Hand-over after the visit to the site-security service company

They guard depots and industrial parks and build and maintain their own field equipment. They want a four-wheeled patrol robot that drives taught routes without a driver, sees movement on every side and puts a zoom view on it. Volume: 60 a year.

**Site**
- Gates are 900 mm clear. The charging shelter is 1,600 mm deep and 1,600 mm high.
- It must turn round in 8 m.
- Short loading ramps reach 15 degrees. It must climb them laden, and stop and hold facing either way, wet or dry.
- Puddles are up to 90 mm deep. The chassis must stay clear of the water on rough ground too.
- It works in rain, road spray and summer sun.

**Duty**
- Twelve hours or 20 km between charges, at 8 km/h on the level.
- 35 kg of payload on top.
- Drive rated at 24 V and 500 W, the class their sites have cleared.
- 110 kg with batteries, because it is winched into vans.

**Seeing**
- Zoom lens at least 1.2 m up, on any bearing within 2 seconds, from 15 degrees below level to 80 above.
- No gap in the all-round view.

**Rough handling**
- 200 N down on the front camera housing, and 200 N sideways on the housing of the all-round cameras.
- It may drive into a wall with its full push.

**Must fit**
- Their stock battery: 12.8 V, 100 Ah, 345 x 175 x 240 mm, 14 kg, M8 poles. The number is ours to choose.

**Safety and service**
- An emergency stop to ISO 13850.
- Isolating the batteries and resetting breakers must need no tools and no opening.
- Repairs are done with hand tools.

We build special vehicles. We have our own assembly hall and suppliers for castings, forgings, extrusions, mouldings, formed plastics, printed parts, rubber, machining, sheet metal, tube work, welding, coatings, electronics and harnesses.

---

**What the ramps and the shift ask for**

I expect the robot to come out heavier than 110 kg, so I size the drive for 160 kg laden. On 15 degrees that needs 160 x 9.81 x sin 15 = 406 N, plus about 30 N of rolling resistance. On 420 mm tyres this is 46 N m at each of two driven wheels.

The computers, cameras and head take about 5 A at 12 V, or 60 Ah in twelve hours. Rolling 20 km at 30 N takes 0.17 kWh, or about 0.3 kWh from the batteries. So I use two stock batteries in series, which hold 2.56 kWh at 24 V. A converter makes the 12 V and keeps traction surges from the computers; at 90% it draws 0.72 / 0.9 = 0.8 kWh in a shift. A third battery for the 12 V side alone would add 14 kg.

**Two batteries between the axles**

With a 920 mm wheelbase there are 500 mm between front and rear tyres. Two batteries end to end would need 690 mm. Side by side, one outside each rail of the frame, they take 587 mm of width and 345 mm of length, and they sit low. The bay between the rails stays empty. The rear track of 650 mm and 130 mm tyres then make the robot 780 mm wide.

**Steered, not skidded**

Four fixed driven wheels would save the steering. But turning on the spot at 160 kg means scrubbing against 0.7 x 1,570 N x 0.46 m = 505 N m. At a half track of 0.325 m the wheels would have to pull 1,550 N, and a 500 W drive peaks near 620 N. So the front wheels steer.

A worm gear motor turns an upright shaft of 42CrMo4. Its drop arm swings 28 degrees each way and moves two track rods. Scrubbing both laden front tyres at standstill takes about 0.7 x 390 N x 0.07 m x 2 = 38 N m at the pivots. With levers of 82 mm at the drop arm and 92 at the wheels that is 34 N m at the shaft, and more near full lock. The motor gives 25 N m rated and 34 peak, so the laden robot should steer while it rolls. The worm locks itself. For a kerb against one wheel I allow 54 N m. That is 100 MPa of torsion in the 14 mm neck before the key seat's notch, and somewhat more in the square at the shaft's foot, both low for this steel. Whether the worm gear holds it too is to be tested: its peak is 34, so the maker must first give its holding strength, or a stronger gear goes in.

**One transaxle for both rear wheels**

Two wheel motors would need two controllers and two brakes. A bought transaxle has one 500 W motor, 26:1, a differential and a spring-applied brake. Its 1.6 N m becomes 1.6 x 26 x 0.9 / 2 = 19 N m per wheel, and 65 N m at 90 A. The ramp's 46 N m is therefore peak duty, which the controller allows for 20 s. At rated torque it climbs about 5.5 degrees. At 3,000 rpm the wheels turn at 115 rpm, or 9.1 km/h.

**Suspension that keeps four tyres down**

At the front I use double wishbones, and at the rear one welded swing arm that carries the whole transaxle. All are mild steel, on plastic bushes. The pins lie in holes reamed after welding, so weld distortion does not bind them, and shims take up the gaps. The same damper serves all four corners: 230 mm between eyes, 21 N/mm. At the front the payload adds 86 N per wheel, which sinks it about 11 mm of the 32 mm available.

**A welded frame with a cage in front**

The frame is 6061 square tube, 25 x 25 x 3 mm. In steel the same tubes would weigh nearly three times as much. An outer battery at 3 g puts 206 N on each cross member, 103 mm out from its post: 21 N m, or 12 MPa.

Plates of 6 and 8 mm form a cage for the wishbones, steering and bumper. A second tube on the front of each rail stiffens the path from the bumper. At 60 a year, laser-cut plate and sawn tube in a jig suit better than castings. Threads and bearing seats are cut after welding.

**Skins at sixty a year**

Injection moulds for a deck over a metre long make no sense at this number. The large shells are vacuum-formed from ABS, 3 mm thick. That asks for draft, rounded corners and routed openings. Small housings with undercuts are sintered in PA12.

A bare ABS deck would sag under 35 kg. Two bonded ribs, 10 mm thick, lead the load to posts topped with rubber buffers and, across a short strip of bare deck, to the collar round the mast. Two more posts stand under the hood.

**Eyes on a mast**

A camera on the hood, whose top is near 915 mm, misses the 1.2 m. A 100 x 3 mm aluminium mast carries a 222 mm head with six 90-degree cameras every 60 degrees, so neighbours overlap by 30. With 70 degrees, narrow wedges between them would stay unseen out to 0.09 x sin 35 / sin 5 = 0.6 m from the mast. With 90 they end 0.09 x sin 45 / sin 15 = 0.25 m out, above the robot itself; the bezels open to 46 mm for that. The zoom lens sits at 1,352 mm. A shove of 200 N on the head gives 138 N m at the mast's foot, only 6.4 MPa in the tube. The tube also takes the head's cables.

- **Pan:** a stepper and 5:1 belt give 0.45 N m at speed. The dome's seal drags an estimated 0.2, which leaves 0.25 to accelerate the turret. It runs at 120 degrees/s, without end stops, through a slip ring.
- **Tilt:** a 3.75:1 belt gives 0.11 N m. The 170 g zoom block, 8 mm off its axis, needs 0.013. Range is -20 to +90 degrees.
- **Heat:** 17 W inside and about 10 W of sun, carried off by 2 litres of air a second, give 27 / (1.2 x 2) = 11 K. A fan draws that air through a filter in the gap round the mast.

**Power, stop and cables**

One fuse guards the batteries, and the isolator opens their minus lead. Behind the fuse, one breaker guards the charging lead and one the branch for steering, control and the 12 V converter, which stands on the electronics shelf. The key, isolator, breakers and charging socket sit under the tail. The stop button stands on the deck behind the mast. It opens the supply to drive and steering, and sets the brake. Its second contact cuts pan and tilt.

Traction cable is 10 mm2. The axle's leads hang in loops that follow the swing arm. Nose, axle, hood and turret each have plugs of their own.

**Building it and getting back in**

The frame comes first, then the tub from below, steering, wishbones, rear axle, nose, batteries and electronics shelf. The mast and head follow. The deck goes on over the head, through an opening of 228 x 240 mm, and the wheels go on last.

I leave out a service hatch, which would be one more joint to seal. The price is that inside repairs need two people to lift the deck, and the hood and stop plugs must be parted on the way.

**Check against the brief**

- Gate and shelter: met, at 780 mm wide, 1,375 long and about 1,410 high.
- Mass of 110 kg: missed. I estimate 111 kg, of which the batteries are 28. The 1 kg too much, with what front brakes add, must come off frame, steel arms and skins; where they can spare it has to be worked out. A hook for the winch isn't in the model yet.
- Payload of 35 kg: not shown yet. Stress, and creep in summer heat, must be calculated for the ribs and for the bare strip before the collar; sag of about 2 mm is an estimate, to be tested.
- 24 V, 500 W: met. 8 km/h: met, 9.1.
- Twelve hours, 20 km: open; 0.8 + 0.3 = 1.1 of 2.56 kWh, of which 1.92 can be used before it turns home at 25%. That leaves 68 W for steering, coils and lamps at 24 V, whose mean draw is still to be added up. To be tested.
- Turning in 8 m: met by geometry. The outer wheel needs about 14 degrees and gets about 21.
- Climbing 15 degrees: met, 46 of 65 N m, for short ramps only. In the wet the rear tyres have little grip to spare, so that is to be tested.
- Holding on 15 degrees: met facing uphill in the dry and, by calculation, in the wet, which is to be tested; missed facing downhill, where it can't be relied on to stop either. Only the rear wheels brake, and they are then unloaded. With half the weight on them and the centre of mass 0.45 m up, they hold about 11 degrees in the wet and just under 15 in the dry. The front wheels need spring-applied brakes too, sized for stopping as well, with room for them still to be found at the hubs; with all four braked, a grip of tan 15 = 0.27 holds it. Until then trial routes must stay well below 11 degrees.
- 90 mm of water: met. The skid's screw heads are at 141 mm, and at about 107 with the front suspension bottomed.
- Lens height: met, about 1,335 mm at full down-tilt. Tilt range: met, -20 to +90.
- Any bearing within 2 s: met by calculation. Half a turn takes 1.5 s plus acceleration.
- Taught routes and seeing movement: cameras, satellite receiver and computers are fitted; their software isn't shown, and is to be tested on site.
- All-round view: missed on the ground close in, met at the cameras' height beyond 0.25 m from the mast, with 30 degrees of overlap. The ground near the robot lies below the cameras' view; what ground they show, and what is to watch the rest, has to be worked out.
- 200 N on the head: met in the mast, and 238 N m about the ground does not tip 111 kg. The sintered base of the head is to be tested. 200 N on the hood: to be tested.
- Full push into a wall, 2 x 65 / 0.21 = 620 N: to be tested on the bumper.
- Rain, spray and sun: to be tested.
- Emergency stop: fitted, but without the yellow background that the red button needs, and the stop circuit's performance level must be established; conformity to ISO 13850 to be tested.
- Stock battery: met. Isolating and resetting from outside without tools: met.
- Repairs with hand tools: met for screwed and plugged units, with two people for the deck; how glued-in sensors and pressed bearings are changed is still to be settled.

The model that follows has no front brakes, no lighter frame, arms or skins, no winch hook, no yellow background for the stop button, and nothing that watches the ground close in. All five hold up its release.

design.py (build123d, millimetres) builds the pieces and their assembly, and ends with product, the parts list, where each made piece names the folder of its shop programs. Part 1 of 6:

FILE: design.py
"""A four-wheeled security patrol robot. The hood looks along -y; +x is the robot's left."""
import math
from collections import defaultdict
from functools import cache

from build123d import *


def sin(degrees):
    return math.sin(math.radians(degrees))


def cos(degrees):
    return math.cos(math.radians(degrees))


def tan(degrees):
    return math.tan(math.radians(degrees))


def polar(radius, degrees):
    return radius * cos(degrees), radius * sin(degrees)


def grid(x, y):
    return [(-x, -y), (x, -y), (x, y), (-x, y)]


def spread(diameter, count, first=0):
    return [polar(diameter / 2, first + k * 360 / count) for k in range(count)]


def mirrored(half):
    """A whole outline from its +x half."""
    return [*half, *[(-x, y) for x, y in reversed(half) if x]]


# ================================================================ sizes
SIDES = {"left": 1, "right": -1}
WHEELBASE, FRONT_TRACK, REAR_TRACK = 920, 600, 650
FRONT_Y, REAR_Y = -WHEELBASE / 2, WHEELBASE / 2

# ---- standard threads and heads
PITCH = {2.5: 0.45, 3: 0.5, 4: 0.7, 5: 0.8, 6: 1, 8: 1.25, 10: 1.5, 16: 2}
CLEAR = {3: 3.4, 4: 4.5, 5: 5.5, 6: 6.6, 8: 9, 10: 10.2}  # M10 screws are pivots, and close
CAP_HEAD = {3: (5.5, 2.5), 4: (7, 3), 5: (8.5, 4), 6: (10, 5), 8: (13, 6), 10: (16, 8)}  # diameter, key
BUTTON_HEAD = {2.5: (4.7, 1.5, 1.5), 3: (5.7, 1.65, 2), 4: (7.6, 2.2, 2.5), 5: (9.5, 2.75, 3), 6: (10.5, 3.3, 4), 8: (14, 4.4, 5)}  # diameter, height, key
LOCK_NUT = {10: (16, 8.4, 11.4), 16: (24, 14.8, 19.6)}  # across flats, hexagon, overall
TAPPING_D, TAPPING_L, TAPPING_LONG, TAPPING_FAN, TAPPING_PILOT = 2.9, 9.5, 13, 25, 2.3
SENSOR_PITCH = 0.5  # M5 x 0.5 proximity sensors
BEARING_6203, BEARING_6802 = (17, 24.4, 40, 12), (15, 17.9, 24, 5)  # bore, inner ring, outside, width
SEAT_GRIP, LEAD_IN = 0.01, 0.5  # seats for outer rings are M7; the chamfer at the mouth of a seat

# ---- wheels: 145/70-8 tyres on 8 inch rims; z is outward from the wheel's middle
TYRE_D, TYRE_W, TREAD_DEEP, TREAD_PITCHES, SIDEWALL_RIBS = 420, 130, 7, 48, (0.15, 0.8)  # the ribs lie this far up the sidewall
AXLE_Z = TYRE_D / 2
RIM_D, BEAD_D, RIM_W, RIM_BOSS_D = 228, 203, 112, 84
SPOKES, SPOKE_W, SPOKE_PHASE, SPOKE_BLEND = 5, 24, 20, 4
WHEEL_FACE, WHEEL_SEAT, WHEEL_PCD, WHEEL_PILOT = 35, 46, 62, 46
WHEEL_CAP = (9, 10, 1)  # the bright cap in the middle: its rise, its skirt and its wall
HUB_FLANGE_D, HUB_FLANGE_T, HUB_BARREL_D, HUB_NOSE = 80, 10, 50, 4
FRONT_HUB_BACK, REAR_HUB_BACK, HUB_COLLAR, SPACER_D, SHAFT_END = -44, -10, 5, 23, 63
HALF_SHAFT_D, HUB_KEY, HUB_KEY_Z, HUB_KEYWAY = 20, (6, 36), 13, 2.8  # DIN 6885 key
THREAD_RELIEF_D = 13  # DIN 76 for M16

# ---- deck and tub
SHELL = 3
CREASE_R, BOND = 5, 0.1  # in the hollow corners of formed shells; the glue line at their trimmed rims
RIM_Z, RIM_TILT = 512, 3.3  # the plane in which deck and tub meet
DECK_HALF, DECK_MID = 364, 10  # the deck's outline, inside its edge radius
DECK_FRONT, DECK_REAR = (627, 2.25), (532, 2.5)  # reach from DECK_MID, fullness
DECK_EDGE, DECK_BAND, DECK_RISE, DECK_DRAFT = 5, 13, 152, 4
COLLAR_Y, COLLAR_HALF, COLLAR_LONG, COLLAR_FULL, COLLAR_TOP, COLLAR_BLEND = 285, 118, 135, 3.2, 690, 22
COLLAR_HOLE, COLLAR_PLATE = (228, 240, 113), (238, 266, 92)  # width, length, corner radius; the head passes through the hole
LID_T, LID_GAP, COLLAR_SCREWS = 8, 1.5, grid(88, 100)
FOAM, FOAM_SQUEEZED, GASKET_W, SEAL_SPACER_D = 6, 4, 8, 7  # closed-cell EPDM, squeezed down to spacers
SEALING_WASHER = (9, 4.3, 0.8)  # under the screws that pass the tub inside its seal
APRON_LINE = [(-680, 485), (-470, 527), (-290, 607), (-81, 657), (90, 696)]  # y, z: shelf, ramp and arc
APRON_EDGE, APRON_SINK, APRON_BANK = [(246, -540), (226, -400), (200, -250), (158, -90), (95, 15), (0, 50)], 9, 18
PLINTH_PLAN, PLINTH_Z, PLINTH_R, PLINTH_COVE = [(168, -520), (142, -288)], 600, 10, 3
FLANGE_INSET, DECK_RAIL_T, DECK_RAIL_INSETS = 6, 8, (SHELL + BOND, 28)
DECK_RAIL_ANGLES, DECK_SCREW_INSET, DECK_SCREW_ANGLES = (-90, 90), 17.5, (-45, -34, 42, 66)
RAIL_FOOT_ANGLES, RAIL_CLOSER = (-82, -62, -17, 1, 20, 84), 16  # spacers between the screws; the gap left at each end of the rails
DECK_RIB_X, DECK_RIB_T, DECK_RIB_ENDS, DECK_RIB_TAIL, DECK_RIB_SEAT, DECK_POST_L = 68, 10, (-270, 128), 645, 30, 80  # under the apron; the tail is a height
STOP_SHARE, STOP_PAD = 0.2, (40, 3, 25)  # the stop button's seat, behind the collar: diameter, height, slope of its sides
FLOOR_Z, TUNNEL_Z, TUB_R = 211, 424, 14
TUB_SIDE = [(307, FLOOR_Z), (323, RIM_Z)]  # x, z
BAY_FRONT, BAY_REAR = [(-226, RIM_Z), (-192, FLOOR_Z)], [(210, FLOOR_Z), (226, RIM_Z)]
SILL_LINE, SILL_STEP, BAY_STEP = [(-200, 240), (210, 262)], 6, 2
WAIST_LINE = [(-311, 500), (-304, 446), (-146, 272), (190, 296), (311, 476), (312, 535)]
TRAY_PLAN = [(120, -553), (212, -490), (282, -372), (305, -280), (303, 300), (238, 428), (140, 498)]
TRAY_LIP, TRAY_SLOPES = 17, (29, 36)  # front, rear
TUNNEL_HALF, TUNNEL_FRONT, TUNNEL_REAR = 150, -559, 404
RAMP_LINE = [(200, 222), (372, 440)]  # the tub's back, over the swing arm
BULGE_HALF, BULGE_END, BULGE_Z, BULGE_BLEND = 268, 354, 456, 4  # over the rear dampers
CAGE_WINDOW, PIVOT_WINDOW, DAMPER_WINDOW, DAMPER_WINDOW_X = (236, 162, 48), (80, 36, 6.5), (70, 46, 6.5), 213
SHROUD_SCREWS, SHROUD_BOSS_D, BOOT_LAP, BOOT_GRIP = grid(124, 74), 14, 5, 0.3
PANEL_THREAD, POWER_THREAD, BREAKER_THREAD, PANEL_PLAY = 22, 36, 12, 0.3  # the necks of switches, sockets and breakers
PANEL_HOLE, POWER_HOLE, BREAKER_HOLE = (neck + PANEL_PLAY for neck in (PANEL_THREAD, POWER_THREAD, BREAKER_THREAD))
KEY_AT, ISOLATOR_AT, CHARGER_AT = (-20, 30), (-90, 46), (85, 46)  # under the tail: x, and down its slope
BREAKERS = {"24 V charge": (14, 76), "24 V branch": (40, 76)}
BREAKER_BODY, ISOLATOR_BODY, SOCKET_NECK, SOCKET_END, PLUG_END = (15, 29, 34), (56, 38), 16, 14, 58
ISOLATOR_STUDS, STUD_COVER = (12, 12), (16, 14)  # x of its two studs, and how far they lie off its middle; diameter and height of their covers
RAMP_SOCKETS, RAMP_SOCKET_Z = (20, 68), 290  # x of the drive motor's socket, and of that for its brake and sensors
NOSE_WAYS, NOSE_LEAD = {"lamp": (0, -5), "siren": (-5, 3), "sonars": (5, 3)}, 3  # in the split grommet
PANEL_LINE = [(-294, 520), (-292, 452), (-135, 292), (184, 314), (296, 482), (298, 560)]  # side panel: y, z
PANEL_CORNERS = (30, 80, 70, 30)
PANEL_X, PANEL_BOW, PANEL_LEAN, PANEL_DRAFT, PANEL_R = 384, 1500, 9, 10, 6
SHOULDER_DROP, SHOULDER_SLOPE = 8, 25

# ---- hood: x across, y up its mouth, z back from its mouth
HOOD_FOOT, HOOD_LEAN = (0, -489, 525), 16
HOOD_HIGH, HOOD_BASE_HALF, HOOD_TOP_HALF, HOOD_DRAFT, HOOD_EDGE = 406, 182, 108, 3, 13
HOOD_CROWN, HOOD_KNEE = (342, 170, 60), (86, 250, 42)  # height, depth, radius
HOOD_PLATE, HOOD_PLATE_AT, HOOD_SCREWS = (200, 100, 5), 152, grid(85, 36)
HOOD_CABLE_HOLE, HOOD_SEAL = 30, (49, 32, 4.5)  # the seal is squeezed between the hood's plate and the deck
LINER_DEPTH, LINER_R = 75, 8
LINER_LIPS, LINER_DRAFTS = (6, 9, 11), (21, 25, 35)  # bottom, sides, top
LINER_WINDOW = [(70, 50), (70, 82), (100, 94), (76, 250)]
PANEL_SCREWS, NUT_PLATE = mirrored([(82, 62), (55, 300)]), (12, 20, 4)  # the lower two lie behind the diagnostics cover
PANEL_BACK = LINER_DEPTH - SHELL
PANEL_OUTLINE = [(122, 44), (69, 334)]
PANEL_GROOVE, PANEL_LAND, PANEL_SEAL_ENDS, PANEL_SEAL_T = (4, 1.2), 2.5, (50, 265), 1.4  # for a butyl cord in the panel's back: width, depth
FASCIA_OUTLINE, FASCIA_Z = [(101, 110), (84, 234)], 60
STEREO_BASE, STEREO_AT, SPOT_AT, PATH_AT, STRIP_HIGH, STRIP_T = 122, 132, 173, 213, 34, 2
HOOD_CAMERAS = [(-STEREO_BASE / 2, STEREO_AT), (STEREO_BASE / 2, STEREO_AT), (0, PATH_AT)]
BRACKET_Z, BRACKET_T, BRACKET_POSTS = 100, 4, [(-28, 118), (28, 118), (52, 205), (-52, 205)]
COVER_Y, COVER_Z, COVER_W, COVER_HIGH, COVER_KNUCKLE, COVER_OPENS = -485, 549, 228, 68, 4, 96
LOCKER_HALF, LOCKER_TOP, LOCKER_DEEP, MAGNET_UP, SOCKET_AT = 124, 624, 30, 60, (55, 48)
CAMERA_SQUARE, CAMERA_BODY, CAMERA_LENS, CAMERA_SCREWS = 32, 16, (14, 16), [(-10, 0), (10, 0)]  # M12 lens
WINDOW_D, WINDOW_T, SPOT_D, CAMERA_LEAD_HOLE = 20, 2, 22, 8

# ---- nose, status lamp and bumper
NOSE_SIDE = [(-597, 440), (-690, 377), (-690, 335), (-675, 213), (-600, 176)]  # y, z
NOSE_FLANK, NOSE_CHAMFER, NOSE_R, NOSE_DRAFT = [(102, 176), (126, 400)], [(82, -690), (130, -642)], 9, 3
WING_TIP, WING_ROOT, WING_TOP, WING_HEEL = (190, -515, 472), (118, -650, 366), (112, -602, 445), (128, -540, 370)
NOSE_END, NOSE_BACK = -512, [(-617, 150), (-617, 205), (-548, 300), (-548, 385), (-512, 450)]  # its rear edge: y, z
NOSE_NOTCH, NOSE_BLOCK, NOSE_COUNTERBORE = [(124, 428), (168, 472)], (20, 110), 13  # x, z
SONAR_Z, SONAR_X, SONAR_D, SONAR_HOLE = 356, (62, 101), 16, 16.5
LAMP_Y, LAMP_HALF, LAMP_BOW, LAMP_Z, LAMP_HIGH, LAMP_BACK = -611, 112, 455, 451, 34, -580
LAMP_CHEEK, LAMP_CHEEK_BACK = [(LAMP_HALF + 4, -595), (156, -570), (168, -536)], [(143, LAMP_BACK + 6), (153.5, -568), (165, -535)]  # from the lamp back to the wing
LAMP_BOARD, LAMP_SCREWS = (190, 22), [(-40, 0), (40, 0)]
PILLAR_L, NOSE_PILLARS, SIREN_Z, SIREN_SCREWS = 130, [(x, 280 + z) for x, z in grid(45, 45)], 280, [(-18, 0), (18, 0)]
BUMPER_T, BUMPER_BEND_R, BUMPER_CORNER, BUMPER_LEAN, BUMPER_SLOPE = 2.5, 3, 10, 8, 30
BUMPER_FOOT, BUMPER_HIGH, BUMPER_HALVES, SKID_END = (-684, 211), 126, (72, 96, 60), -452  # half widths: top, fold, skid
RIBS, RIB_PITCH, RIB_L, RIB_W, RIB_HIGH, RIB_MID = 5, 26, 88, 8, 3, 57
SKID_SCREWS, BUMPER_PAD = [(x, y - 490) for x, y in grid(24, 18)], (120, 50, 12)

# ---- frame
TUBE, TUBE_WALL, PLATE, THICK_PLATE = 25, 3, 6, 8
RAIL_X, RAIL_TOP, RAIL_ENDS = 103, 485, (-540, 385)
CROSS_Y, CROSS_L = (-150, 176), 580
BRACE_REACH, TIE_Y, POST_CAP, VENT_D = 145, -188, (28, 34), 3
SILL_Z = FLOOR_Z + SHELL + THICK_PLATE
SILL_TOP, RAIL_Z = SILL_Z + TUBE, RAIL_TOP - TUBE
PAD, TUB_PADS_Y, CLAMP_PAD_T, CLAMP_Y, MOUNT_Y = (19, 36), (-112, 124), 15, (-55, 95), (-105, 155)
DOUBLER_ENDS = (-470, -175)
CAGE_TOP, CAGE_BOTTOM, CAGE_HALF, CAGE_GAP, WEB_END = RAIL_Z - PLATE, 148, 80, 142.4, -460
MOTOR_PLATE_HALF, MOTOR_PLATE_ENDS, CAGE_CABLE_X, CAGE_CABLE_Y, CAGE_CABLE_HOLE = 135, (-551, -318), 45, -500, 24
NOSE_SOCKET_Z, SIREN_LEAD_Z = 395, 358
FLOOR_ACCESS, SIREN_ACCESS = 26, 10  # holes for the drop arm's washer and for a driver
LUG_DROP, LUG_R, PIVOT_LUG_T = 44, 15, 15
MAST_PLATE = [(116, -95), (258, -26), (258, 44), (200, 46), (116, 93)]

# ---- front suspension and steering
KINGPIN_X, BALL_Z, ARM_L, ARM_DROOP = 236, (154, 280), 173, 4
PIVOT_X, PIVOT_RISE = KINGPIN_X - ARM_L * cos(ARM_DROOP), ARM_L * sin(ARM_DROOP)
ARM_BUSH, END_PLAY = (12, 14, 12, 20), 0.4  # bush: bore, outside, length, flange
ARM_SHIM, SWING_SHIM = (18, 12.1, 1), (22, 16.1, 2)  # DIN 988; picked at assembly, in steps of 0.1, to suit the welded gaps
PIVOT_BAR, PIVOT_BAR_L = 20, CAGE_GAP - END_PLAY - 2 * (1 + ARM_SHIM[2])
PIN_PLAY, PIN_HEAD, PIVOT_PIN_L, SWING_PIN_L = 0.06, 8, 164, 82  # the pins lie in reamed holes, and nothing clamps them endwise
KEEPER, KEEPER_HOLE, KEEPER_SLOT = (20, 17, 4), 9, (4.2, 3)  # a plate that lies in a slot across the pin: its width and depth
BALL_THREAD, ROD_THREAD, STEER_THREAD, SADDLE_THREAD = 21, 26, 14, 18  # depths
LEG_D, LEG_WALL, LEG_SPREAD = 16, 2, (58, 19)
ROD_END_REACH, BALL_W, BALL_SPACER, JAM_NUT = 26, 14, 4, 5  # M10 rod ends
BALL_RACE, BALL_HOUSING = (22, 10.5), (17, 15, 19)  # GE10-PW; its housing: radius, thickness, shoulder's bore
BALL_SINK, BALL_GROOVE, BALL_CLIP = 3, (23, 1.1), (1.75, 1)  # the race lies deep in its seat, behind a snap ring: its groove and its section
ARM_BOSS = (25, 60, 20)
LEG_RUN = ARM_L - ROD_END_REACH - ARM_BOSS[0] - PIVOT_BAR / 2
LEG_ANGLE = math.degrees(math.atan2(LEG_SPREAD[0] - LEG_SPREAD[1], LEG_RUN))
ARM_EYE, CLEVIS_T, CLEVIS_R = (103, 32), 4, 12
BALL_STAND = BALL_W / 2 + BALL_SPACER
UPRIGHT, SPINDLE_SEAT = 30, 18
UPRIGHT_ENDS = (BALL_Z[0] + BALL_STAND - AXLE_Z, BALL_Z[1] - BALL_STAND - AXLE_Z)
STEER_ARM_EYE, STEER_ARM_TOP, LEVER_T = (-24, 95), 240, 8
STEER_Y, DROP_ARM_L, DROP_ARM_TOP, TRACK_ROD_L, TRACK_ROD_D, STEER_RANGE = -424, 80, 253, 140, 16, 28
OUTER_BALL = Vector(KINGPIN_X + STEER_ARM_EYE[0], FRONT_Y + STEER_ARM_EYE[1], STEER_ARM_TOP + BALL_STAND)
INNER_BALL = Vector(0, STEER_Y + DROP_ARM_L, DROP_ARM_TOP + BALL_STAND)
INNER_BALL.X = OUTER_BALL.X - math.sqrt((TRACK_ROD_L + 2 * ROD_END_REACH) ** 2 - (OUTER_BALL.Y - INNER_BALL.Y) ** 2 - (OUTER_BALL.Z - INNER_BALL.Z) ** 2)
STEER_WINDOW, SHELF_TOP, STEER_CAP, STEER_CAP_PCD = (84, 18), 306, (64, 15), 52
STEER_SHAFT_D, STEER_STUB, STEER_SQUARE, STEER_TOP_D, STEER_TOP = 20, 16.8, 13, 14, 503
STEER_KEY, STEER_KEY_Z, STEER_KEY_SEAT = (5, 28), 485, 3  # DIN 6885
WORM_BOX, WORM_FLANGE, WORM_SPIGOT, WORM_SCREWS = (76, 76, 50), (112, 6), (62, 4), grid(47, 27)
STEER_SINK = 3  # the shaft's bearing lies this deep in its shelf; that seat and the motor's are bored in line after welding

# ---- dampers and rear suspension
DAMPER_L, DAMPER_BUMP, DAMPER_DROOP, EYE_D, EYE_W = 230, 20, 13, 26, 20
EYE_GAP = EYE_W + END_PLAY
SPRING_D, SPRING_WIRE, SPRING_COILS, SPRING_SEATS = 42, 5.5, 9, (70, 202)  # the seats lie this far under the top eye
RESERVOIR = (37, 28, 15, 80)  # offset, diameter, top, bottom
SWING_X, SWING_Y, SWING_Z = 220, CROSS_Y[1], 187
SWING_TUBE, SWING_WALL, SWING_BOSS_L, SWING_BUSH, SWING_CROSS_Y = 30, 2, 36, (16, 18, 17, 24), 266
SWING_GAP = SWING_BOSS_L + 2 * (1 + SWING_SHIM[2]) + END_PLAY
SWING_EYE = (376, 220)
AXLE_TUBE_D, AXLE_PLAY, SADDLE_T, CAP_T, SADDLE_HIGH, SADDLE_GAP, SADDLE_SCREWS = 40, 2, 35, 30, 84, 1, (-30, 30)
MOTOR_AT, MOTOR_D, GEAR_CASE_X, MOTOR_BOX_X, MOTOR_END, BRAKE_END = (-15, 88), 100, (-105, -35), 20, 125, 168

# ---- batteries and electronics
BATTERY, BATTERY_Y, BATTERY_POLES, POLE_LEAD = (175, 345, 240), 5, [(-45, -150), (45, -150)], 12
BATTERY_DATA, DATA_PLUG = (0, -156), (16, 12)  # the protection board's port; diameter and height of its plug
PAN_T, PAN_LIP, PAN_BEND_R, PAN_PLAY, PAN_FOLD, PAN_SIDE_LIP = 2, 22, 2, 2, 85, 270  # the lips lean out, and the long ones end between the posts
PACKER, PACKER_UP = (150, 10, 4), 11  # foam tape on each lip takes up the case's tolerance; how far up the lip it lies
BATTERY_Z = SILL_TOP + PAN_T
CLAMP_BAR, CLAMP_FOAM, MOUNT_D, MOUNT_HIGH, MOUNT_SAG = (370, 30, 5), (60, 15), 20, 20, 0.3  # the foam is squeezed to 11
CLAMP_Z = RAIL_TOP + CLAMP_PAD_T
TRAY_Z, TRAY_T, TRAY_SIZE, TRAY_Y = CLAMP_Z + MOUNT_HIGH, 3, (530, 290), 25
CASES = {  # size, and where each stands on the shelf
    "Computer": ((120, 104, 50), [(-25, -58), (-25, 108)]),
    "Router": ((70, 110, 28), [(-168, -55)]),
    "Motor controller": ((80, 124, 40), [(168, 98)]),
    "Contactor": ((44, 56, 55), [(66, -84)]),
    "Fuse holder": ((30, 70, 24), [(243, -70)]),
    "Converter": ((50, 80, 30), [(-235, 30)]),
    "Minus bar": ((32, 140, 28), [(243, 90)]),
    "Terminal block": ((30, 70, 24), [(66, 10)]),
    "Main relay": ((36, 44, 40), [(66, 86)]),
    "Charge relay": ((36, 44, 40), [(66, 140)]),
    "Satellite antenna": ((50, 50, 16), [(-168, 120)]),
}
STUDS = {"Contactor": 16, "Fuse holder": 16, "Minus bar": 56}  # how far each pair stands from its case's middle
BOARD_T, BOARD_STAND, BOARD_MARGIN = 1.6, 12, 5
CONTROL_BOARD, CONTROL_AT, HEAD_BOARD = (90, 110), (168, -52), (72, 72)
CONTROL_PLUGS = {
    **{name: (-38, 15 * k - 37.5) for k, name in enumerate(("power", "steering", "loop", "contactor", "brake", "siren"))},
    **{name: (38, y) for name, y in (("spot", -40), ("lamp", -29.5), ("sonars", -17), ("steering encoder", -4.5), ("sensors", 9.5), ("bus", 26), ("throttle", 40))},
}
HEAD_PLUGS = {"power": (-22.5, -30), "stop": (-11.5, -30), "encoder": (2, -30), "bus": (17, -30), "turret": (0, 30), "fan": (-29, 18)}

# ---- mast and head
MAST_Y, MAST_D, MAST_WALL, MAST_TOP = 302, 100, 3, 1000
MAST_FOOT_D, MAST_PCD, MAST_BORE, MAST_ACCESS, PLUG_BORE, PLUG_PCD = 186, 160, 60, 15, 36, 70
MAST_RING_T, PLUG_SINK, SOCKET_PLAY = 5, 4, 0.7  # the plug stands in the tube's end, and its fillet weld stays within the tube's outside
MAST_Z = RAIL_TOP + 2 * THICK_PLATE
HEAD_BASE, HEAD_BASE_R, HEAD_LINE = (60, 978), 8, [(79, 1022), (86, 1040), (100, 1105), (107.2, 1164), (111, 1241)]  # radius, height
HEAD_HEEL, HEAD_MOUTH_D, HEAD_FLOOR = 3.5, 130, 4
AIR_FILTER, FILTER_GRIP, BASE_RIBS, INTAKE_ARC = (115, 8), 1.25, 12, 150  # the air gap round the mast, under the head: diameter, height
FAN, FAN_BORE, FAN_AT, FAN_SCREWS = (40, 20), 37, (40, 150), [(-16, -16), (16, 16)]  # square, height; radius, angle
CAP_LINE = [(111, 1241), (109, 1251), (92, 1273), (73.5, 1287)]  # it ends at the well for the dome's seal
WELL_D, WELL_Z, SEAL_FACE, WELL_DRAINS = 145, 1277, (125, 144.4, 1), (90, 210, 330)  # the stainless ring in the well: bore, outside, thickness
CAP_SCREW_Z, CAP_SCREW_ANGLES, CAP_POST_PCD, CAP_FOOT = 1236.5, (60, 120, 240, 300), 168, 1226
CAP_RING, CAP_RING_Z, CAP_GROOVE_W = (210, 3), 1229.7, 4.2  # the O-ring under the cap's screws: bore, cord
EYE_Z, EYE_ANGLES, DIMPLE_D, DIMPLE_R = 1189, range(30, 360, 60), 48, 97
CARRIER_T, CARRIER_R, CARRIER_TAB, CARRIER_BEND_R, CARRIER_TOP = 2, 60, 34, 2, 1205
CARRIER_Z = MAST_TOP + HEAD_FLOOR + PILLAR_L
ENCODER_BOX, ENCODER_Y = (50, 22, 56), -40

# ---- pan-tilt camera; its lens looks along -y of the turret
PAN_POSE, TILT_Z, TILT_RANGE = -54, 1352, (-20, 90)
DOME_D, DOME_WALL, DOME_SLOT, DOME_GAP = 122, 2.5, 42, 1.5
DOME_GLASS, DOME_EAR, DOME_LUGS = (116.8, 1.5, 48), (10, 4), spread(136, 4, 45)  # the clear cover: outside, wall, skirt; the ears: width, height
V_RING = (7, 10.5, 7.9, 0.4, 1.3)  # V-120A: section, fitted width (12.8 free), body and hinge; how far lip and bore are drawn into what they press on
TURRET_D, ACCESS_D, CHEEK_DOWELS, DOWEL = 154, 7.5, (-7, 12), (3, 8)
SPINDLE_PLAY = 0.02  # the pan spindle slides into its bearings
DRUM_R, DRUM_W, DRUM_END_T, DRUM_SCREWS, LENS_D = 55.5, 43, 2.5, [polar(45, a) for a in (0, 90, 270)], 34
DRUM_SEAT, DRUM_SEAT_PLAY, TILT_FLOAT = 97, 0.1, 0.3  # the ends are centred in bored seats; the bearing in the sensor cheek floats
ZOOM_BLOCK, ZOOM_FRONT, ZOOM_SCREWS = (40, 70, 42), -43, [(-28, 0), (18, 0)]
PAN_PLATE_Z, PAN_PLATE_T, PAN_PLATE_D, HOUSING, HOUSING_PCD = 1231, 3, 184, (48, 34), 36
PAN_PULLEY_Z, TURRET_Z, TURRET_T, SPINDLE_FLANGE, SPINDLE_PCD, SPINDLE_BORE = 1235, 1255, 3, (40, 5), 30, 8
CHEEK_X, CHEEK_T, CHEEK_SCREWS, TRUNNION_END, TILT_MOTOR_Y = 28, 6, (-14, 19), 50, 19
TRUNNION_BORE, CLIP_GROOVE, CHEEK_THREAD, HOUSING_THREAD, CHEEK_CABLE_HOLE, SHOULDER_BORE = 9, (14.3, 1.1), 7, 8, 14, 21
PAN_TAKE_UP, TILT_TAKE_UP = 4, 1.3  # how far each motor can be shifted to tension its belt
BELT_PITCH, BELT_W, PULLEY_HUB, PULLEY_FACE = 2, 6, 6, 7  # GT2
PAN_DRIVE, TILT_DRIVE = (80, 16, 110), (60, 16, 116)  # teeth of the large pulley, the small one and the belt
NEMA_17, NEMA_11 = (42, 25, 31, 3), (28, 32, 23, 2.5)  # square, length, screw pitch, thread
STEPPER_PILOT, STEPPER_SHAFT, PAN_MOTOR_ANGLE = 22, (5, 20), 240
PAN_HOME, TILT_HOME, HOME_SENSOR_L, HOME_GAP = polar(35, 20), -45, 21, 1  # the pan's marks are the unevenly spaced heads of the cheeks' screws
TURRET_SOCKET, TURRET_PLUG, TURRET_SOCKET_AT, SOCKET_SCREWS = (12, 30, 12), (9, 26, 16), (81, 172), [(0, -10), (0, 10)]  # radius, angle


# ================================================================ helpers
RIM = Plane(Pos(0, 0, RIM_Z) * Rot(RIM_TILT, 0, 0))
UNDER_RIM = Plane(RIM.origin, x_dir=(-1, 0, 0), z_dir=-RIM.z_dir)  # the tub is formed upside down
HOOD = Plane(HOOD_FOOT, x_dir=(-1, 0, 0), z_dir=(0, cos(HOOD_LEAN), sin(HOOD_LEAN)))
UP, DOWN, LEFT, RIGHT, FORE, AFT = (Vector(v) for v in [(0, 0, 1), (0, 0, -1), (1, 0, 0), (-1, 0, 0), (0, -1, 0), (0, 1, 0)])
STANDING, HANGING = (Align.CENTER, Align.CENTER, Align.MIN), (Align.CENTER, Align.CENTER, Align.MAX)
FLIP = Rot(180, 0, 0)


def at(point, up=UP, x_dir=None):
    return Plane(point, x_dir=x_dir, z_dir=up).location


def on(points, z=0, frame=Location(), up=UP):
    """Places at these x and y, at height z of a frame."""
    return [frame * at((x, y, z), up) for x, y in points]


def within(frame, places):
    """The same places, told in a piece's own frame."""
    return [frame.location.inverse() * place for place in places]


def half_section(*corners):
    """An outline of radius and height, to be turned about z."""
    return Face(Wire.make_polygon([(r, 0, z) for r, z in corners]))


def bore(diameter, depth, places):
    """Holes from each place along its -z."""
    with Locations(*places):
        Cylinder(diameter / 2, depth, align=HANGING, mode=Mode.SUBTRACT)


def pierce(diameter, places, reach=8):
    """Holes through a wall that lies at each place."""
    with Locations(*places):
        Cylinder(diameter / 2, 2 * reach, mode=Mode.SUBTRACT)


def lead_in(diameter, places):
    """A chamfer at the mouth of a bore that runs along each place's -z."""
    with Locations(*places):
        Cone(diameter / 2, diameter / 2 + LEAD_IN, LEAD_IN, align=HANGING, mode=Mode.SUBTRACT)


def tap(size, depth, places):
    """Blind threads, with the tap drill's hole and point beneath."""
    r, core, end = size / 2, (size - PITCH[size]) / 2, depth + 2.5 * PITCH[size]
    tool = Solid.revolve(half_section((0, 0), (r, 0), (r, -depth), (core, -depth), (core, -end), (0, -end - core / tan(59))), 360, Axis.Z)
    with Locations(*places):
        add(tool, mode=Mode.SUBTRACT)


def holes(diameter, points):
    """Round holes in a sketch."""
    with Locations(*points):
        Circle(diameter / 2, mode=Mode.SUBTRACT)


def outline(corners, radius=0):
    """A flat face through these corners, which may be rounded."""
    face = Face(Wire.make_polygon(corners))
    face = face if face.normal_at().Z > 0 else -face
    return face.fillet_2d(radius, face.vertices()) if radius else face


def lobe(a, b, eye, radius):
    """The face from the line a to b out to a round end about the eye."""
    a, b, eye = Vector(a), Vector(b), Vector(eye)
    touch = lambda p, way: eye + (p - eye).normalized().rotate(Axis.Z, way * math.degrees(math.acos(radius / (p - eye).length))) * radius
    way = 1 if (b - a).cross(eye - a).Z > 0 else -1
    start, end = touch(b, way), touch(a, -way)
    tip = eye + (eye - (a + b) / 2).normalized() * radius
    face = Face(Wire([Edge.make_line(a, b), Edge.make_line(b, start), Edge.make_three_point_arc(start, tip, end), Edge.make_line(end, a)]))
    return face if face.normal_at().Z > 0 else -face


def facet(plane, a, b, lean=0):
    """The face over the line a to b of a plane. It looks to the right of the line and leans in toward the plane's z."""
    a, b = plane.from_local_coords(a), plane.from_local_coords(b)
    out = (b - a).normalized().cross(plane.z_dir)
    return Plane(a, z_dir=out * cos(lean) + plane.z_dir * sin(lean))


def facets(plane, corners, lean=0):
    return [facet(plane, a, b, lean) for a, b in zip(corners, corners[1:])]


def twin(face):
    """A face and its mirror image on the other side of the robot."""
    (x, y, z), (i, j, k) = face.origin, face.z_dir
    return [face, Plane((-x, y, z), z_dir=(-i, j, k))]


def level(z):
    return Plane((0, 0, z), z_dir=DOWN)


def kernel(faces, radius, block=None):
    """The convex body that lies one radius behind each of these faces."""
    block = block or Solid.make_box(3000, 3000, 3000, Plane((-1500, -1500, -1500)))
    for face in faces:
        block = block.split(face.offset(-radius), keep=Keep.BOTTOM)
    return block


def pebble(faces, radius, wall=0, block=None):
    """The convex body behind these faces with all its edges rounded; with wall, the room inside it."""
    return kernel(faces, radius, block).offset_3d([], radius - wall)


def pebbles(first, second, radius, wall):
    """Two such bodies that share faces, as one."""
    return (kernel(first, radius) + kernel(second, radius)).solid().offset_3d([], radius - wall)


def blended(body, radius):
    """The body with its hollow creases rounded."""
    sides = defaultdict(list)
    for face in body.faces():
        for edge in face.edges():
            sides[edge].append(face.normal_at(edge @ 0.5))
    sharp = [(edge, *normals) for edge, normals in sides.items() if len(normals) == 2 and normals[0].get_angle(normals[1]) > 8]
    return body.fillet(radius, [edge for edge, a, b in sharp if body.is_inside(edge @ 0.5 + (a - b).normalized() * 0.3)])


def on_flange(body, wall, radius=CREASE_R):
    """A formed body that runs out into a flange on z = 0."""
    size = body.bounding_box().size
    table = Solid.make_box(size.X + 200, size.Y + 200, 20, Plane(body.bounding_box().min - (100, 100, 0)))
    table = table.moved(Pos(0, 0, SHELL - wall - table.bounding_box().max.Z))
    return blended(body.split(Plane.XY.offset(-10), keep=Keep.TOP) + table, radius + wall)


def oval(angle, half, long, fullness):
    reach = (abs(cos(angle)) ** fullness + abs(sin(angle)) ** fullness) ** (1 / fullness)
    return Vector(half * cos(angle) / reach, long * sin(angle) / reach)


def ring(points, sectors=8):
    """A smooth closed curve through these points, in equal sectors."""
    curve, ends = Edge.make_spline(points, periodic=True, parameters=list(range(len(points) + 1))), points[::len(points) // sectors]
    marks = [0, *[curve.param_at_point(p) for p in ends[1:]], 1]
    return Wire([curve.trim(a, b) for a, b in zip(marks, marks[1:])])


# ================================================================ deck, in the rim's plane
ROUND_DECK = [90 + k * 7.5 for k in range(48)]


def deck_edge(angle):
    return oval(angle, DECK_HALF, *(DECK_REAR if sin(angle) > 0 else DECK_FRONT)) + (0, DECK_MID)


def deck_outward(angle):
    return (deck_edge(angle + 0.1) - deck_edge(angle - 0.1)).normalized().cross(UP)


def inside_rim(angle, inset):
    return deck_edge(angle) + deck_outward(angle) * (DECK_EDGE - inset)


def crown(p):
    long, fullness = DECK_REAR if p.Y > DECK_MID else DECK_FRONT
    return DECK_BAND + DECK_RISE * (1 - (abs(p.X / DECK_HALF) ** fullness + abs((p.Y - DECK_MID) / long) ** fullness) ** (2 / fullness))


def deck_point(angle, share):
    """A point under the deck's skin, this share of the way from collar to rim."""
    top = oval(angle, COLLAR_HALF, COLLAR_LONG, COLLAR_FULL) + (0, COLLAR_Y)
    run = (deck_edge(angle) - top) * share
    collar = (COLLAR_TOP - DECK_EDGE - RIM_Z) / cos(RIM_TILT) - top.Y * tan(RIM_TILT) - crown(top)
    blend = math.exp(-math.copysign(run.length, share) / COLLAR_BLEND) * (1 - share**4)
    return top + run + (0, 0, crown(top + run) + collar * blend)


def deck_normal(angle, share):
    along = deck_point(angle, share + 0.001) - deck_point(angle, share - 0.001)
    return along.cross(deck_point(angle + 0.1, share) - deck_point(angle - 0.1, share)).normalized()


def dome_body(wall):
    """The solid under the deck's skin, lofted in four bands: collar edge, crown, rim edge and skirt."""
    r, up = DECK_EDGE - wall, Vector(0, sin(RIM_TILT), cos(RIM_TILT))
    skirt = lambda a: deck_outward(a) * cos(DECK_DRAFT) + UP * sin(DECK_DRAFT)
    fall = lambda a: deck_outward(a) * tan(DECK_DRAFT) + DOWN
    between = lambda u, v, k: (u * (4 - k) + v * k).normalized()
    bands = [
        [[deck_point(a, 0) + between(up, deck_normal(a, 0), k) * r for a in ROUND_DECK] for k in range(5)],
        [[deck_point(a, s) + deck_normal(a, s) * r for a in ROUND_DECK] for s in [k * (k + 5) / (16 * 21) for k in range(17)]],
        [[deck_point(a, 1) + between(deck_normal(a, 1), skirt(a), k) * r for a in ROUND_DECK] for k in range(5)],
        [[deck_point(a, 1) + skirt(a) * r + fall(a) * drop for a in ROUND_DECK] for drop in (0, 40 + wall)],
    ]
    skins = [face for band in bands for face in Shell.make_loft([ring(row) for row in band]).faces()]
    return Solid(Shell([Face(ring(bands[0][0])), *skins, Face(ring(bands[-1][-1]))])).fix()


def apron_funnel(wall):
    """The room over the bank that runs round the apron."""
    line, sunk = Edge.make_spline(mirrored(APRON_EDGE)), wall / cos(APRON_BANK)
    edge = [(line @ (k / 30), (line % (k / 30)).cross(UP)) for k in range(31)]
    foot, brow = ([p + out * rise / tan(APRON_BANK) + UP * (crown(p) + DECK_EDGE + rise - sunk) for p, out in edge] for rise in (-16, 8))
    rows = [[Vector(p.X, p.Y, -80) for p in foot], foot, brow, [Vector(p.X, p.Y, 250) for p in brow]]
    return Solid.make_loft([Wire([Edge.make_spline(row, parameters=list(range(31))), Edge.make_line(row[-1], row[0])]) for row in rows], ruled=True)


# The plane on which the hood stands; z points into the hood.
SEAT = Plane(HOOD.origin, x_dir=LEFT, z_dir=LEFT.cross(HOOD.from_local_coords((0, *HOOD_KNEE[:2])) - HOOD.origin))
SEAT_MIDDLE = SEAT.location * Pos(0, HOOD_PLATE_AT)
STOP_NORMAL = deck_normal(90, STOP_SHARE)
STOP_SEAT = at(deck_point(90, STOP_SHARE) + STOP_NORMAL * (DECK_EDGE + STOP_PAD[1]), STOP_NORMAL, LEFT)
STOP_PLACE = RIM.location * STOP_SEAT


def stop_pad(wall):
    (diameter, _, slope), deep = STOP_PAD, 12
    r = diameter / 2 - wall * tan(slope / 2)
    return Solid.make_cone(r + deep / tan(slope), r, deep, Plane(STOP_SEAT).offset(-deep - wall))


@cache
def deck_body(wall):
    """The dome, sunk and scooped out in front for the apron, on which the hood's plinth rises."""
    with BuildPart() as scoop:
        with BuildSketch(Plane.YZ):
            with BuildLine():
                Polyline(APRON_LINE[:3])
                ThreePointArc(APRON_LINE[2:])
                Polyline(APRON_LINE[-1], (APRON_LINE[-1][0], 800), (APRON_LINE[0][0], 800), APRON_LINE[0])
            make_face()
            if wall:
                offset(amount=wall, kind=Kind.INTERSECTION)
        extrude(amount=400, both=True)
    ramp, sides = facet(Plane.YZ, APRON_LINE[2], APRON_LINE[1]), facets(Plane.XY.offset(PLINTH_Z), mirrored(PLINTH_PLAN), 7)
    coves = [Plane(side.intersect(ramp).position, z_dir=side.z_dir + ramp.z_dir).offset(PLINTH_COVE) for side in sides]
    common = [SEAT, ramp.reverse().offset(40), facet(Plane.YZ, (PLINTH_PLAN[0][1], 1), (PLINTH_PLAN[0][1], 0))]
    dome, shelf = dome_body(wall), facet(Plane.YZ, APRON_LINE[1], APRON_LINE[0]).offset(-wall)
    sunk = apron_funnel(wall).split(Plane(within(RIM, [shelf.location])[0])) - dome.moved(Pos(0, 0, -APRON_SINK))
    return dome + stop_pad(wall) - sunk - RIM.to_local_coords(scoop.part) + RIM.to_local_coords(pebbles(common + sides, common + coves, PLINTH_R, wall))


def make_deck():
    outside, inside = deck_body(0), deck_body(SHELL)
    with BuildPart() as deck:
        add(outside)
        add(inside, mode=Mode.SUBTRACT)
        split(bisect_by=Plane.XY)
        with BuildSketch(Plane.XY.offset(100)):
            with Locations((0, COLLAR_Y)):
                RectangleRounded(*COLLAR_HOLE)
        extrude(amount=100, mode=Mode.SUBTRACT)
        pierce(CLEAR[5], within(RIM, on(HOOD_SCREWS, 0, SEAT_MIDDLE)))
        pierce(HOOD_CABLE_HOLE, within(RIM, [SEAT_MIDDLE]))
        pierce(PANEL_HOLE, [STOP_SEAT])
        pierce(CLEAR[4], within(RIM, COLLAR_PLACES))
    return deck.part


DECK_SCREWS, RAIL_FEET = ([tuple(inside_rim(a, DECK_SCREW_INSET))[:2] for a in angles] for angles in (DECK_SCREW_ANGLES, RAIL_FOOT_ANGLES))


def make_deck_rail():
    """It presses on the tub's seal, and takes the screws from the tub. It is sprung out against the deck's skirt and bonded on a flat table, on which its
    spacers and the deck's trimmed edge both stand: so the spacers set its height, whatever size the formed deck has."""
    first, last = DECK_RAIL_ANGLES
    angles = [first + k * (last - first) / 24 for k in range(25)]
    outer, inner = ([inside_rim(a, inset) for a in angles] for inset in DECK_RAIL_INSETS)
    with BuildPart() as rail:
        with BuildSketch():
            with BuildLine():
                Spline(outer)
                Line(outer[-1], inner[-1])
                Spline(inner)
                Line(inner[0], outer[0])
            make_face()
            holes(5, DECK_SCREWS)  # for M4 heat-set inserts
        extrude(amount=DECK_RAIL_T, dir=UP)
        split(bisect_by=Plane.YZ.offset(RAIL_CLOSER / 2 + BOND))
    return rail.part


def make_rail_closer():
    """It closes the gap between the two rails. The formed deck's girth makes that 8 to 24 long; the closer is fitted to it and bonded to both,
    and their bead of adhesive runs on past it along the skirt."""
    with BuildPart() as closer:
        with BuildSketch():
            Rectangle(RAIL_CLOSER, DECK_RAIL_INSETS[1] - DECK_RAIL_INSETS[0])
        extrude(amount=DECK_RAIL_T)
    return closer.part


DECK_POST_TOP = RAIL_TOP + DECK_POST_L
RIB_SEAT_Z = DECK_POST_TOP + THICK_PLATE + MOUNT_HIGH - MOUNT_SAG


def deck_ceiling(x, y):
    """The height of the deck's inside."""
    return max(point.Z for point, _ in deck_body(SHELL).moved(RIM.location).find_intersection_points(Axis((x, y, 0), UP)))


def make_deck_rib():
    """Bonded under the apron in a bed of gap-filling adhesive; it takes the payload to a post and to the collar. x runs back and y up."""
    (front, rear), steps = DECK_RIB_ENDS, 40
    rows = [front + (rear - front) * k / steps for k in range(steps + 1)]
    top = [(y, min(deck_ceiling(DECK_RIB_X + s * DECK_RIB_T / 2, y) for s in (1, -1)) - 2 * BOND) for y in rows]
    with BuildPart() as rib:
        with BuildSketch():
            with BuildLine():
                Spline(top)
                Polyline(top[-1], (rear, DECK_RIB_TAIL), (TIE_Y + DECK_RIB_SEAT, RIB_SEAT_Z), (front, RIB_SEAT_Z), top[0])
            make_face()
        extrude(amount=DECK_RIB_T, dir=UP)
    return rib.part


LID_Y = RIM.from_local_coords((0, COLLAR_Y, COLLAR_TOP - RIM_Z - COLLAR_Y * tan(RIM_TILT))).Y
RING_TOP = COLLAR_TOP - SHELL - FOAM_SQUEEZED
COLLAR_LID = (COLLAR_HOLE[0] - 2 * LID_GAP, COLLAR_HOLE[1] - 2 * LID_GAP, COLLAR_HOLE[2] - LID_GAP)
COLLAR_PLACES = on(COLLAR_SCREWS, COLLAR_TOP, Pos(0, LID_Y))


def make_collar_lid():
    """Bonded on the mast's ring. It fills the deck's opening and stands a little proud, so that rain runs off."""
    with BuildPart() as lid:
        with BuildSketch():
            RectangleRounded(*COLLAR_LID)
            holes(MAST_D + 1, [(0, MAST_Y - LID_Y)])
        extrude(amount=LID_T)
    return lid.part


def make_collar_gasket():
    with BuildPart() as gasket:
        with BuildSketch():
            RectangleRounded(*COLLAR_PLATE)
            RectangleRounded(*COLLAR_LID, mode=Mode.SUBTRACT)
            holes(SEAL_SPACER_D, COLLAR_SCREWS)
        extrude(amount=FOAM)
    return gasket.part


# ================================================================ tub and side panels
SIDE = facet(Plane.XZ, *TUB_SIDE)
RAMP = facet(Plane.YZ, *RAMP_LINE)
PANEL_SEATS = {s: Plane(face.origin, x_dir=AFT, z_dir=face.z_dir).offset(BOND) for s, face in zip((1, -1), twin(SIDE))}
TRAY_CORNERS = [(-TRAY_PLAN[0][0], TRAY_PLAN[0][1]), *mirrored(TRAY_PLAN)]
TAIL = facet(UNDER_RIM.offset(TRAY_LIP), TRAY_PLAN[-1], (0, TRAY_PLAN[-1][1]), 90 - TRAY_SLOPES[1])


def on_tail(x, down):
    return at(Vector(x, *tuple(TAIL.origin)[1:]) - LEFT.cross(TAIL.z_dir) * down, TAIL.z_dir, LEFT)


KEY_PLACE, ISOLATOR_PLACE, CHARGER_PLACE = on_tail(*KEY_AT), on_tail(*ISOLATOR_AT), on_tail(*CHARGER_AT)
BREAKER_PLACES = {name: on_tail(*place) for name, place in BREAKERS.items()}
MOTOR_SOCKET, AXLE_SOCKET = (at((x, RAMP.origin.Y - (RAMP_SOCKET_Z - RAMP.origin.Z) * RAMP.z_dir.Z / RAMP.z_dir.Y, RAMP_SOCKET_Z), RAMP.z_dir, LEFT) for x in RAMP_SOCKETS)
TUB_PORTS = {BREAKER_HOLE: list(BREAKER_PLACES.values()), PANEL_HOLE: [KEY_PLACE, ISOLATOR_PLACE, AXLE_SOCKET], POWER_HOLE: [CHARGER_PLACE, MOTOR_SOCKET]}
TUB_SCREWS = [(s * RAIL_X, y) for s in (1, -1) for y in TUB_PADS_Y]
REAR_EYE_Z = RAIL_TOP - LUG_DROP
REAR_EYE_Y = SWING_EYE[0] - math.sqrt(DAMPER_L**2 - (REAR_EYE_Z - SWING_EYE[1]) ** 2)
DAMPER_WINDOW_Y = round(REAR_EYE_Y) + 2


def tub_windows():
    """Where the frame comes through the tub: the middle, then width, length and corner radius."""
    cage = [((0, FRONT_Y, TUNNEL_Z), CAGE_WINDOW)]
    pivots = [((s * SWING_X, SWING_Y, FLOOR_Z), PIVOT_WINDOW) for s in (1, -1)]
    dampers = [((s * DAMPER_WINDOW_X, DAMPER_WINDOW_Y, BULGE_Z), DAMPER_WINDOW) for s in (1, -1)]
    return [(UNDER_RIM.to_local_coords(Vector(middle)), size) for middle, size in cage + pivots + dampers]

@cache
def tub_body(wall):
    ends = [facet(Plane.YZ, *BAY_FRONT), facet(Plane.YZ, *BAY_REAR)]
    flanks = twin(facet(Plane.XZ, (TUNNEL_HALF, TUNNEL_Z), (TUNNEL_HALF + 7, RIM_Z)))
    slopes = [facet(UNDER_RIM.offset(TRAY_LIP), a, b, 90 - TRAY_SLOPES[a[1] + b[1] > 400]) for a, b in zip(TRAY_CORNERS, TRAY_CORNERS[1:])]
    sill = [level(FLOOR_Z), *[f.offset(-SILL_STEP) for f in twin(SIDE)], *ends]
    bay = [facet(Plane.YZ, *SILL_LINE), *[f.offset(-BAY_STEP) for f in twin(SIDE)], *[f.offset(4) for f in ends]]
    waist = [*facets(Plane.YZ, WAIST_LINE), *twin(SIDE)]
    tray = [*facets(UNDER_RIM, TRAY_CORNERS, 4), *slopes, level(TUNNEL_Z + 6)]
    tunnel = [level(TUNNEL_Z), *flanks, facet(Plane.YZ, (TUNNEL_FRONT - 11, RIM_Z), (TUNNEL_FRONT, TUNNEL_Z)), facet(Plane.YZ, (TUNNEL_REAR, TUNNEL_Z), (TUNNEL_REAR + 10, RIM_Z))]
    ramp = [level(FLOOR_Z + 8), RAMP, *[f.offset(-6) for f in flanks], facet(Plane.YZ, (0, RIM_Z), (0, 0)), facet(Plane.YZ, (TUNNEL_REAR - 20, 0), (TUNNEL_REAR - 20, RIM_Z))]
    bulge = [level(BULGE_Z), *twin(facet(Plane.XZ, (BULGE_HALF, BULGE_Z), (BULGE_HALF + 4, RIM_Z))), facet(Plane.YZ, (BULGE_END, BULGE_Z), (BULGE_END + 2, RIM_Z)), facet(Plane.YZ, (SWING_Y, RIM_Z), (SWING_Y, 0))]
    first, *rest = [pebble([*faces, RIM.offset(60 + wall)], TUB_R, wall).split(RIM.offset(20), keep=Keep.BOTTOM) for faces in (sill, bay, waist, tray, tunnel, ramp)]
    body = on_flange(UNDER_RIM.to_local_coords(first.fuse(*rest)), wall)
    return blended(body + UNDER_RIM.to_local_coords(pebble([*bulge, RIM.offset(60 + wall)], TUB_R, wall).split(RIM.offset(5), keep=Keep.BOTTOM)), BULGE_BLEND + wall)


def tub_rim(inset=FLANGE_INSET):
    return ring([inside_rim(a, inset) for a in ROUND_DECK])


def make_tub():
    outside, inside = tub_body(0), tub_body(SHELL)
    with BuildPart() as tub:
        extrude(Face(tub_rim()).moved(Pos(0, 0, -SHELL)), amount=RIM_Z, dir=UP)
        add(outside, mode=Mode.INTERSECT)
        add(inside, mode=Mode.SUBTRACT)
        for middle, size in tub_windows():
            with BuildSketch(Plane(middle)):
                RectangleRounded(*size)
            extrude(amount=55, both=True, mode=Mode.SUBTRACT)
        pierce(CLEAR[4], on(mirrored(DECK_SCREWS)))
        pierce(CLEAR[6], within(UNDER_RIM, on(TUB_SCREWS, FLOOR_Z)))
        pierce(CLEAR[5], within(UNDER_RIM, on(SHROUD_SCREWS, TUNNEL_Z, Pos(0, FRONT_Y))))
        for diameter, places in TUB_PORTS.items():
            pierce(diameter, within(UNDER_RIM, places))
    return tub.part


def make_deck_seal():
    """Foam tape round the tub's flange."""
    with BuildPart() as seal:
        extrude(Face(tub_rim(), [tub_rim(FLANGE_INSET + GASKET_W)]), amount=FOAM, dir=UP)
    return seal.part


def window_frame(window):
    """A band round one of the tub's windows."""
    wide, long, r = window
    with BuildSketch(mode=Mode.PRIVATE) as band:
        RectangleRounded(wide + 2 * GASKET_W, long + 2 * GASKET_W, r + GASKET_W)
        RectangleRounded(wide, long, r, mode=Mode.SUBTRACT)
    return band.sketch


def window_gasket(window):
    band = window_frame(window)
    with BuildPart() as gasket:
        extrude(band, amount=FOAM)
    return gasket.part


def make_cage_gasket():
    return window_gasket(CAGE_WINDOW)


def make_damper_gasket():
    return window_gasket(DAMPER_WINDOW)


SHROUD_Z, SHROUD_HIGH = TUNNEL_Z + SHELL, CAGE_TOP - TUNNEL_Z - SHELL


def make_cage_shroud():
    """Bonded round the tub's front window; it carries the gasket up to the motor plate, and its bosses stop the squeeze."""
    band = window_frame(CAGE_WINDOW)
    with BuildPart() as shroud:
        with BuildSketch():
            for corner in SHROUD_SCREWS:
                SlotCenterPoint(Vector(corner) * 0.92, corner, SHROUD_BOSS_D)
            RectangleRounded(*CAGE_WINDOW, mode=Mode.SUBTRACT)
            add(band)
        extrude(amount=SHROUD_HIGH - FOAM_SQUEEZED)
        with Locations(*SHROUD_SCREWS):
            Cylinder(SHROUD_BOSS_D / 2, SHROUD_HIGH, align=STANDING)
        bore(CLEAR[5], SHROUD_HIGH, on(SHROUD_SCREWS, SHROUD_HIGH))
    return shroud.part


DAMPER_SHROUDS = [Pos(s * DAMPER_WINDOW_X, DAMPER_WINDOW_Y, RAIL_TOP - FOAM_SQUEEZED) for s in (1, -1)]


def make_left_damper_shroud():
    """Bonded round a damper's window; it carries the gasket up to the mast plate's wing."""
    band, room = window_frame(DAMPER_WINDOW), tub_body(SHELL).moved(DAMPER_SHROUDS[0].inverse() * UNDER_RIM.location)
    with BuildPart() as shroud:
        extrude(band, amount=-60)
        add(room, mode=Mode.INTERSECT)
    return shroud.part


def make_right_damper_shroud():
    left = make_left_damper_shroud()
    with BuildPart() as shroud:
        add(left)
        mirror(about=Plane.YZ, mode=Mode.REPLACE)
    return shroud.part


def make_pivot_boot():
    """Bonded over a window in the tub's floor; its slits grip the swing arm's lugs."""
    with BuildPart() as boot:
        with BuildSketch():
            RectangleRounded(PIVOT_WINDOW[0] + 2 * BOOT_LAP, PIVOT_WINDOW[1] + 2 * BOOT_LAP, PIVOT_WINDOW[2] + BOOT_LAP)
            with GridLocations(SWING_GAP + PIVOT_LUG_T, 1, 2, 1):
                Rectangle(PIVOT_LUG_T - 2 * BOOT_GRIP, TUBE, mode=Mode.SUBTRACT)
        extrude(amount=FOAM)
    return boot.part


@cache
def panel_body(wall, side=1):
    """A side panel over the tub's side: a drafted outline under a bowed face and a sloping shoulder."""
    seat, below = PANEL_SEATS[1], 20
    corners = [(y, (z - FLOOR_Z) / seat.y_dir.Z) for y, z in PANEL_LINE]
    bow = at(RIM.from_local_coords((PANEL_X, DECK_MID, -35)), (sin(PANEL_LEAN), 0, cos(PANEL_LEAN)), AFT)
    shoulder = at(RIM.from_local_coords((TUB_SIDE[1][0], 0, -SHOULDER_DROP)), RIM.z_dir * cos(SHOULDER_SLOPE) + LEFT * sin(SHOULDER_SLOPE))
    bow, shoulder = (Plane(place) for place in within(seat, [bow, shoulder]))
    with BuildPart() as core:
        with BuildSketch(Plane.XY.offset(-below)) as base:
            Polygon(corners, align=None)
            offset(amount=below * tan(PANEL_DRAFT) - PANEL_R, kind=Kind.INTERSECTION)
            for corner, r in zip(corners[1:], PANEL_CORNERS):
                fillet(base.vertices().sort_by_distance(corner)[0], r)
        extrude(amount=100, taper=PANEL_DRAFT)
        with BuildSketch(bow):
            with Locations((0, PANEL_BOW)):
                Circle(PANEL_BOW - PANEL_R)
        extrude(amount=400, both=True, mode=Mode.INTERSECT)
    body = pebble([shoulder], PANEL_R, wall, core.part.solid())
    return body if side > 0 else body.mirror(Plane.XZ)


def make_left_panel():
    outside, inside = panel_body(0), panel_body(SHELL)
    with BuildPart() as panel:
        add(outside)
        add(inside, mode=Mode.SUBTRACT)
        split(bisect_by=Plane.XY)
    return panel.part


def make_right_panel():
    left = make_left_panel()
    with BuildPart() as panel:
        add(left)
        mirror(about=Plane.XZ, mode=Mode.REPLACE)
    return panel.part


# ================================================================ hood
HOOD_MOUTH = mirrored([(HOOD_BASE_HALF, 0), (HOOD_TOP_HALF, HOOD_HIGH)])
COVER = at((0, COVER_Y + COVER_KNUCKLE, COVER_Z), FORE, LEFT)  # on the hinge; y up the cover, z out of it


@cache
def hood_body(wall):
    (crown_y, crown_z, crown_r), (knee_y, knee_z, knee_r) = HOOD_CROWN, HOOD_KNEE
    past = 50  # the sides run on past the mouth
    with BuildPart() as core:
        with BuildSketch(Plane.YZ) as side:
            Polygon((-knee_y * past / knee_z, -past), (HOOD_HIGH + (HOOD_HIGH - crown_y) * past / crown_z, -past), (crown_y, crown_z), (knee_y, knee_z), align=None)
            fillet(side.vertices().sort_by_distance((crown_y, crown_z))[0], crown_r)
            fillet(side.vertices().sort_by_distance((knee_y, knee_z))[0], knee_r)
            offset(amount=-HOOD_EDGE)
        extrude(amount=250, both=True)
    return pebble(twin(facet(Plane.XY, *HOOD_MOUTH[:2], HOOD_DRAFT)), HOOD_EDGE, wall, core.part.solid())


def make_hood():
    outside, inside = hood_body(0), hood_body(SHELL)
    with BuildPart() as hood:
        add(outside)
        add(inside, mode=Mode.SUBTRACT)
        split(bisect_by=Plane.XY.offset(SHELL + BOND))
        pierce(CLEAR[5], within(HOOD, on(HOOD_SCREWS, 0, SEAT_MIDDLE)))
        pierce(HOOD_SEAL[0] + 1, within(HOOD, [SEAT_MIDDLE]))
    return hood.part


def make_hood_plate():
    with BuildPart() as plate:
        with BuildSketch():
            RectangleRounded(*HOOD_PLATE[:2], 10)
            holes(5, HOOD_SCREWS)
            holes(PANEL_HOLE, [(0, 0)])
        extrude(amount=HOOD_PLATE[2])
    return plate.part


def make_hood_seal():
    return sleeve(*HOOD_SEAL)


@cache
def liner_body(wall):
    (low, side, high), (low_draft, side_draft, high_draft) = LINER_LIPS, LINER_DRAFTS
    a, b, c, d = HOOD_MOUTH
    inset = lambda p, q, lip, draft: facet(Plane.XY, p, q, draft).offset(-lip * cos(draft))
    recess = pebble([inset(d, a, low, low_draft), inset(b, c, high, high_draft), *twin(inset(a, b, side, side_draft)), Plane.XY.offset(LINER_DEPTH), level(-30)], LINER_R, wall)
    return on_flange(recess, wall, SHELL)


def liner_lip():
    return (hood_body(0) & Face.make_rect(1000, 1000, Plane.XY.offset(SHELL))).face()


def liner_window():
    return outline(mirrored(LINER_WINDOW), 10)


def make_hood_liner():
    outside, inside, lip = liner_body(0), liner_body(SHELL), liner_lip()
    with BuildPart() as liner:
        extrude(lip.moved(Pos(0, 0, -2 * SHELL)), amount=2 * LINER_DEPTH, dir=UP)
        add(outside, mode=Mode.INTERSECT)
        add(inside, mode=Mode.SUBTRACT)
        extrude(liner_window(), amount=2 * LINER_DEPTH, mode=Mode.SUBTRACT)
        bore(CLEAR[3], SHELL, on(PANEL_SCREWS, LINER_DEPTH))
    return liner.part


def make_nut_plate():
    """Bonded behind the liner; it takes a screw of the camera panel."""
    with BuildPart() as plate:
        with BuildSketch():
            RectangleRounded(*NUT_PLATE[:2], 2)
            holes(3, [(0, 0)])
        extrude(amount=NUT_PLATE[2])
    return plate.part


def fascia_half(y):
    (x0, y0), (x1, y1) = FASCIA_OUTLINE
    return x0 + (x1 - x0) * (y - y0) / (y1 - y0)


def strip_outline(middle, play=0):
    """The dark band across the fascia in front of a row of cameras."""
    half = STRIP_HIGH / 2 + play
    return outline(mirrored([(fascia_half(middle + y) - 4 + play, middle + y) for y in (-half, half)]), 3)


def panel_seal_band():
    """Over the liner's window and down both its sides. The foot stays open: it drains outward, and the hood breathes there."""
    ((x0, y0), (x1, y1)), (low, high) = PANEL_OUTLINE, PANEL_SEAL_ENDS
    half = lambda y: x0 + (x1 - x0) * (y - y0) / (y1 - y0) - PANEL_LAND
    with BuildSketch(mode=Mode.PRIVATE) as band:
        for inset, mode in ((0, Mode.ADD), (PANEL_GROOVE[0], Mode.SUBTRACT)):
            add(outline(mirrored([(half(y) - inset, y) for y in (low, high - inset)])), mode=mode)
    return band.sketch
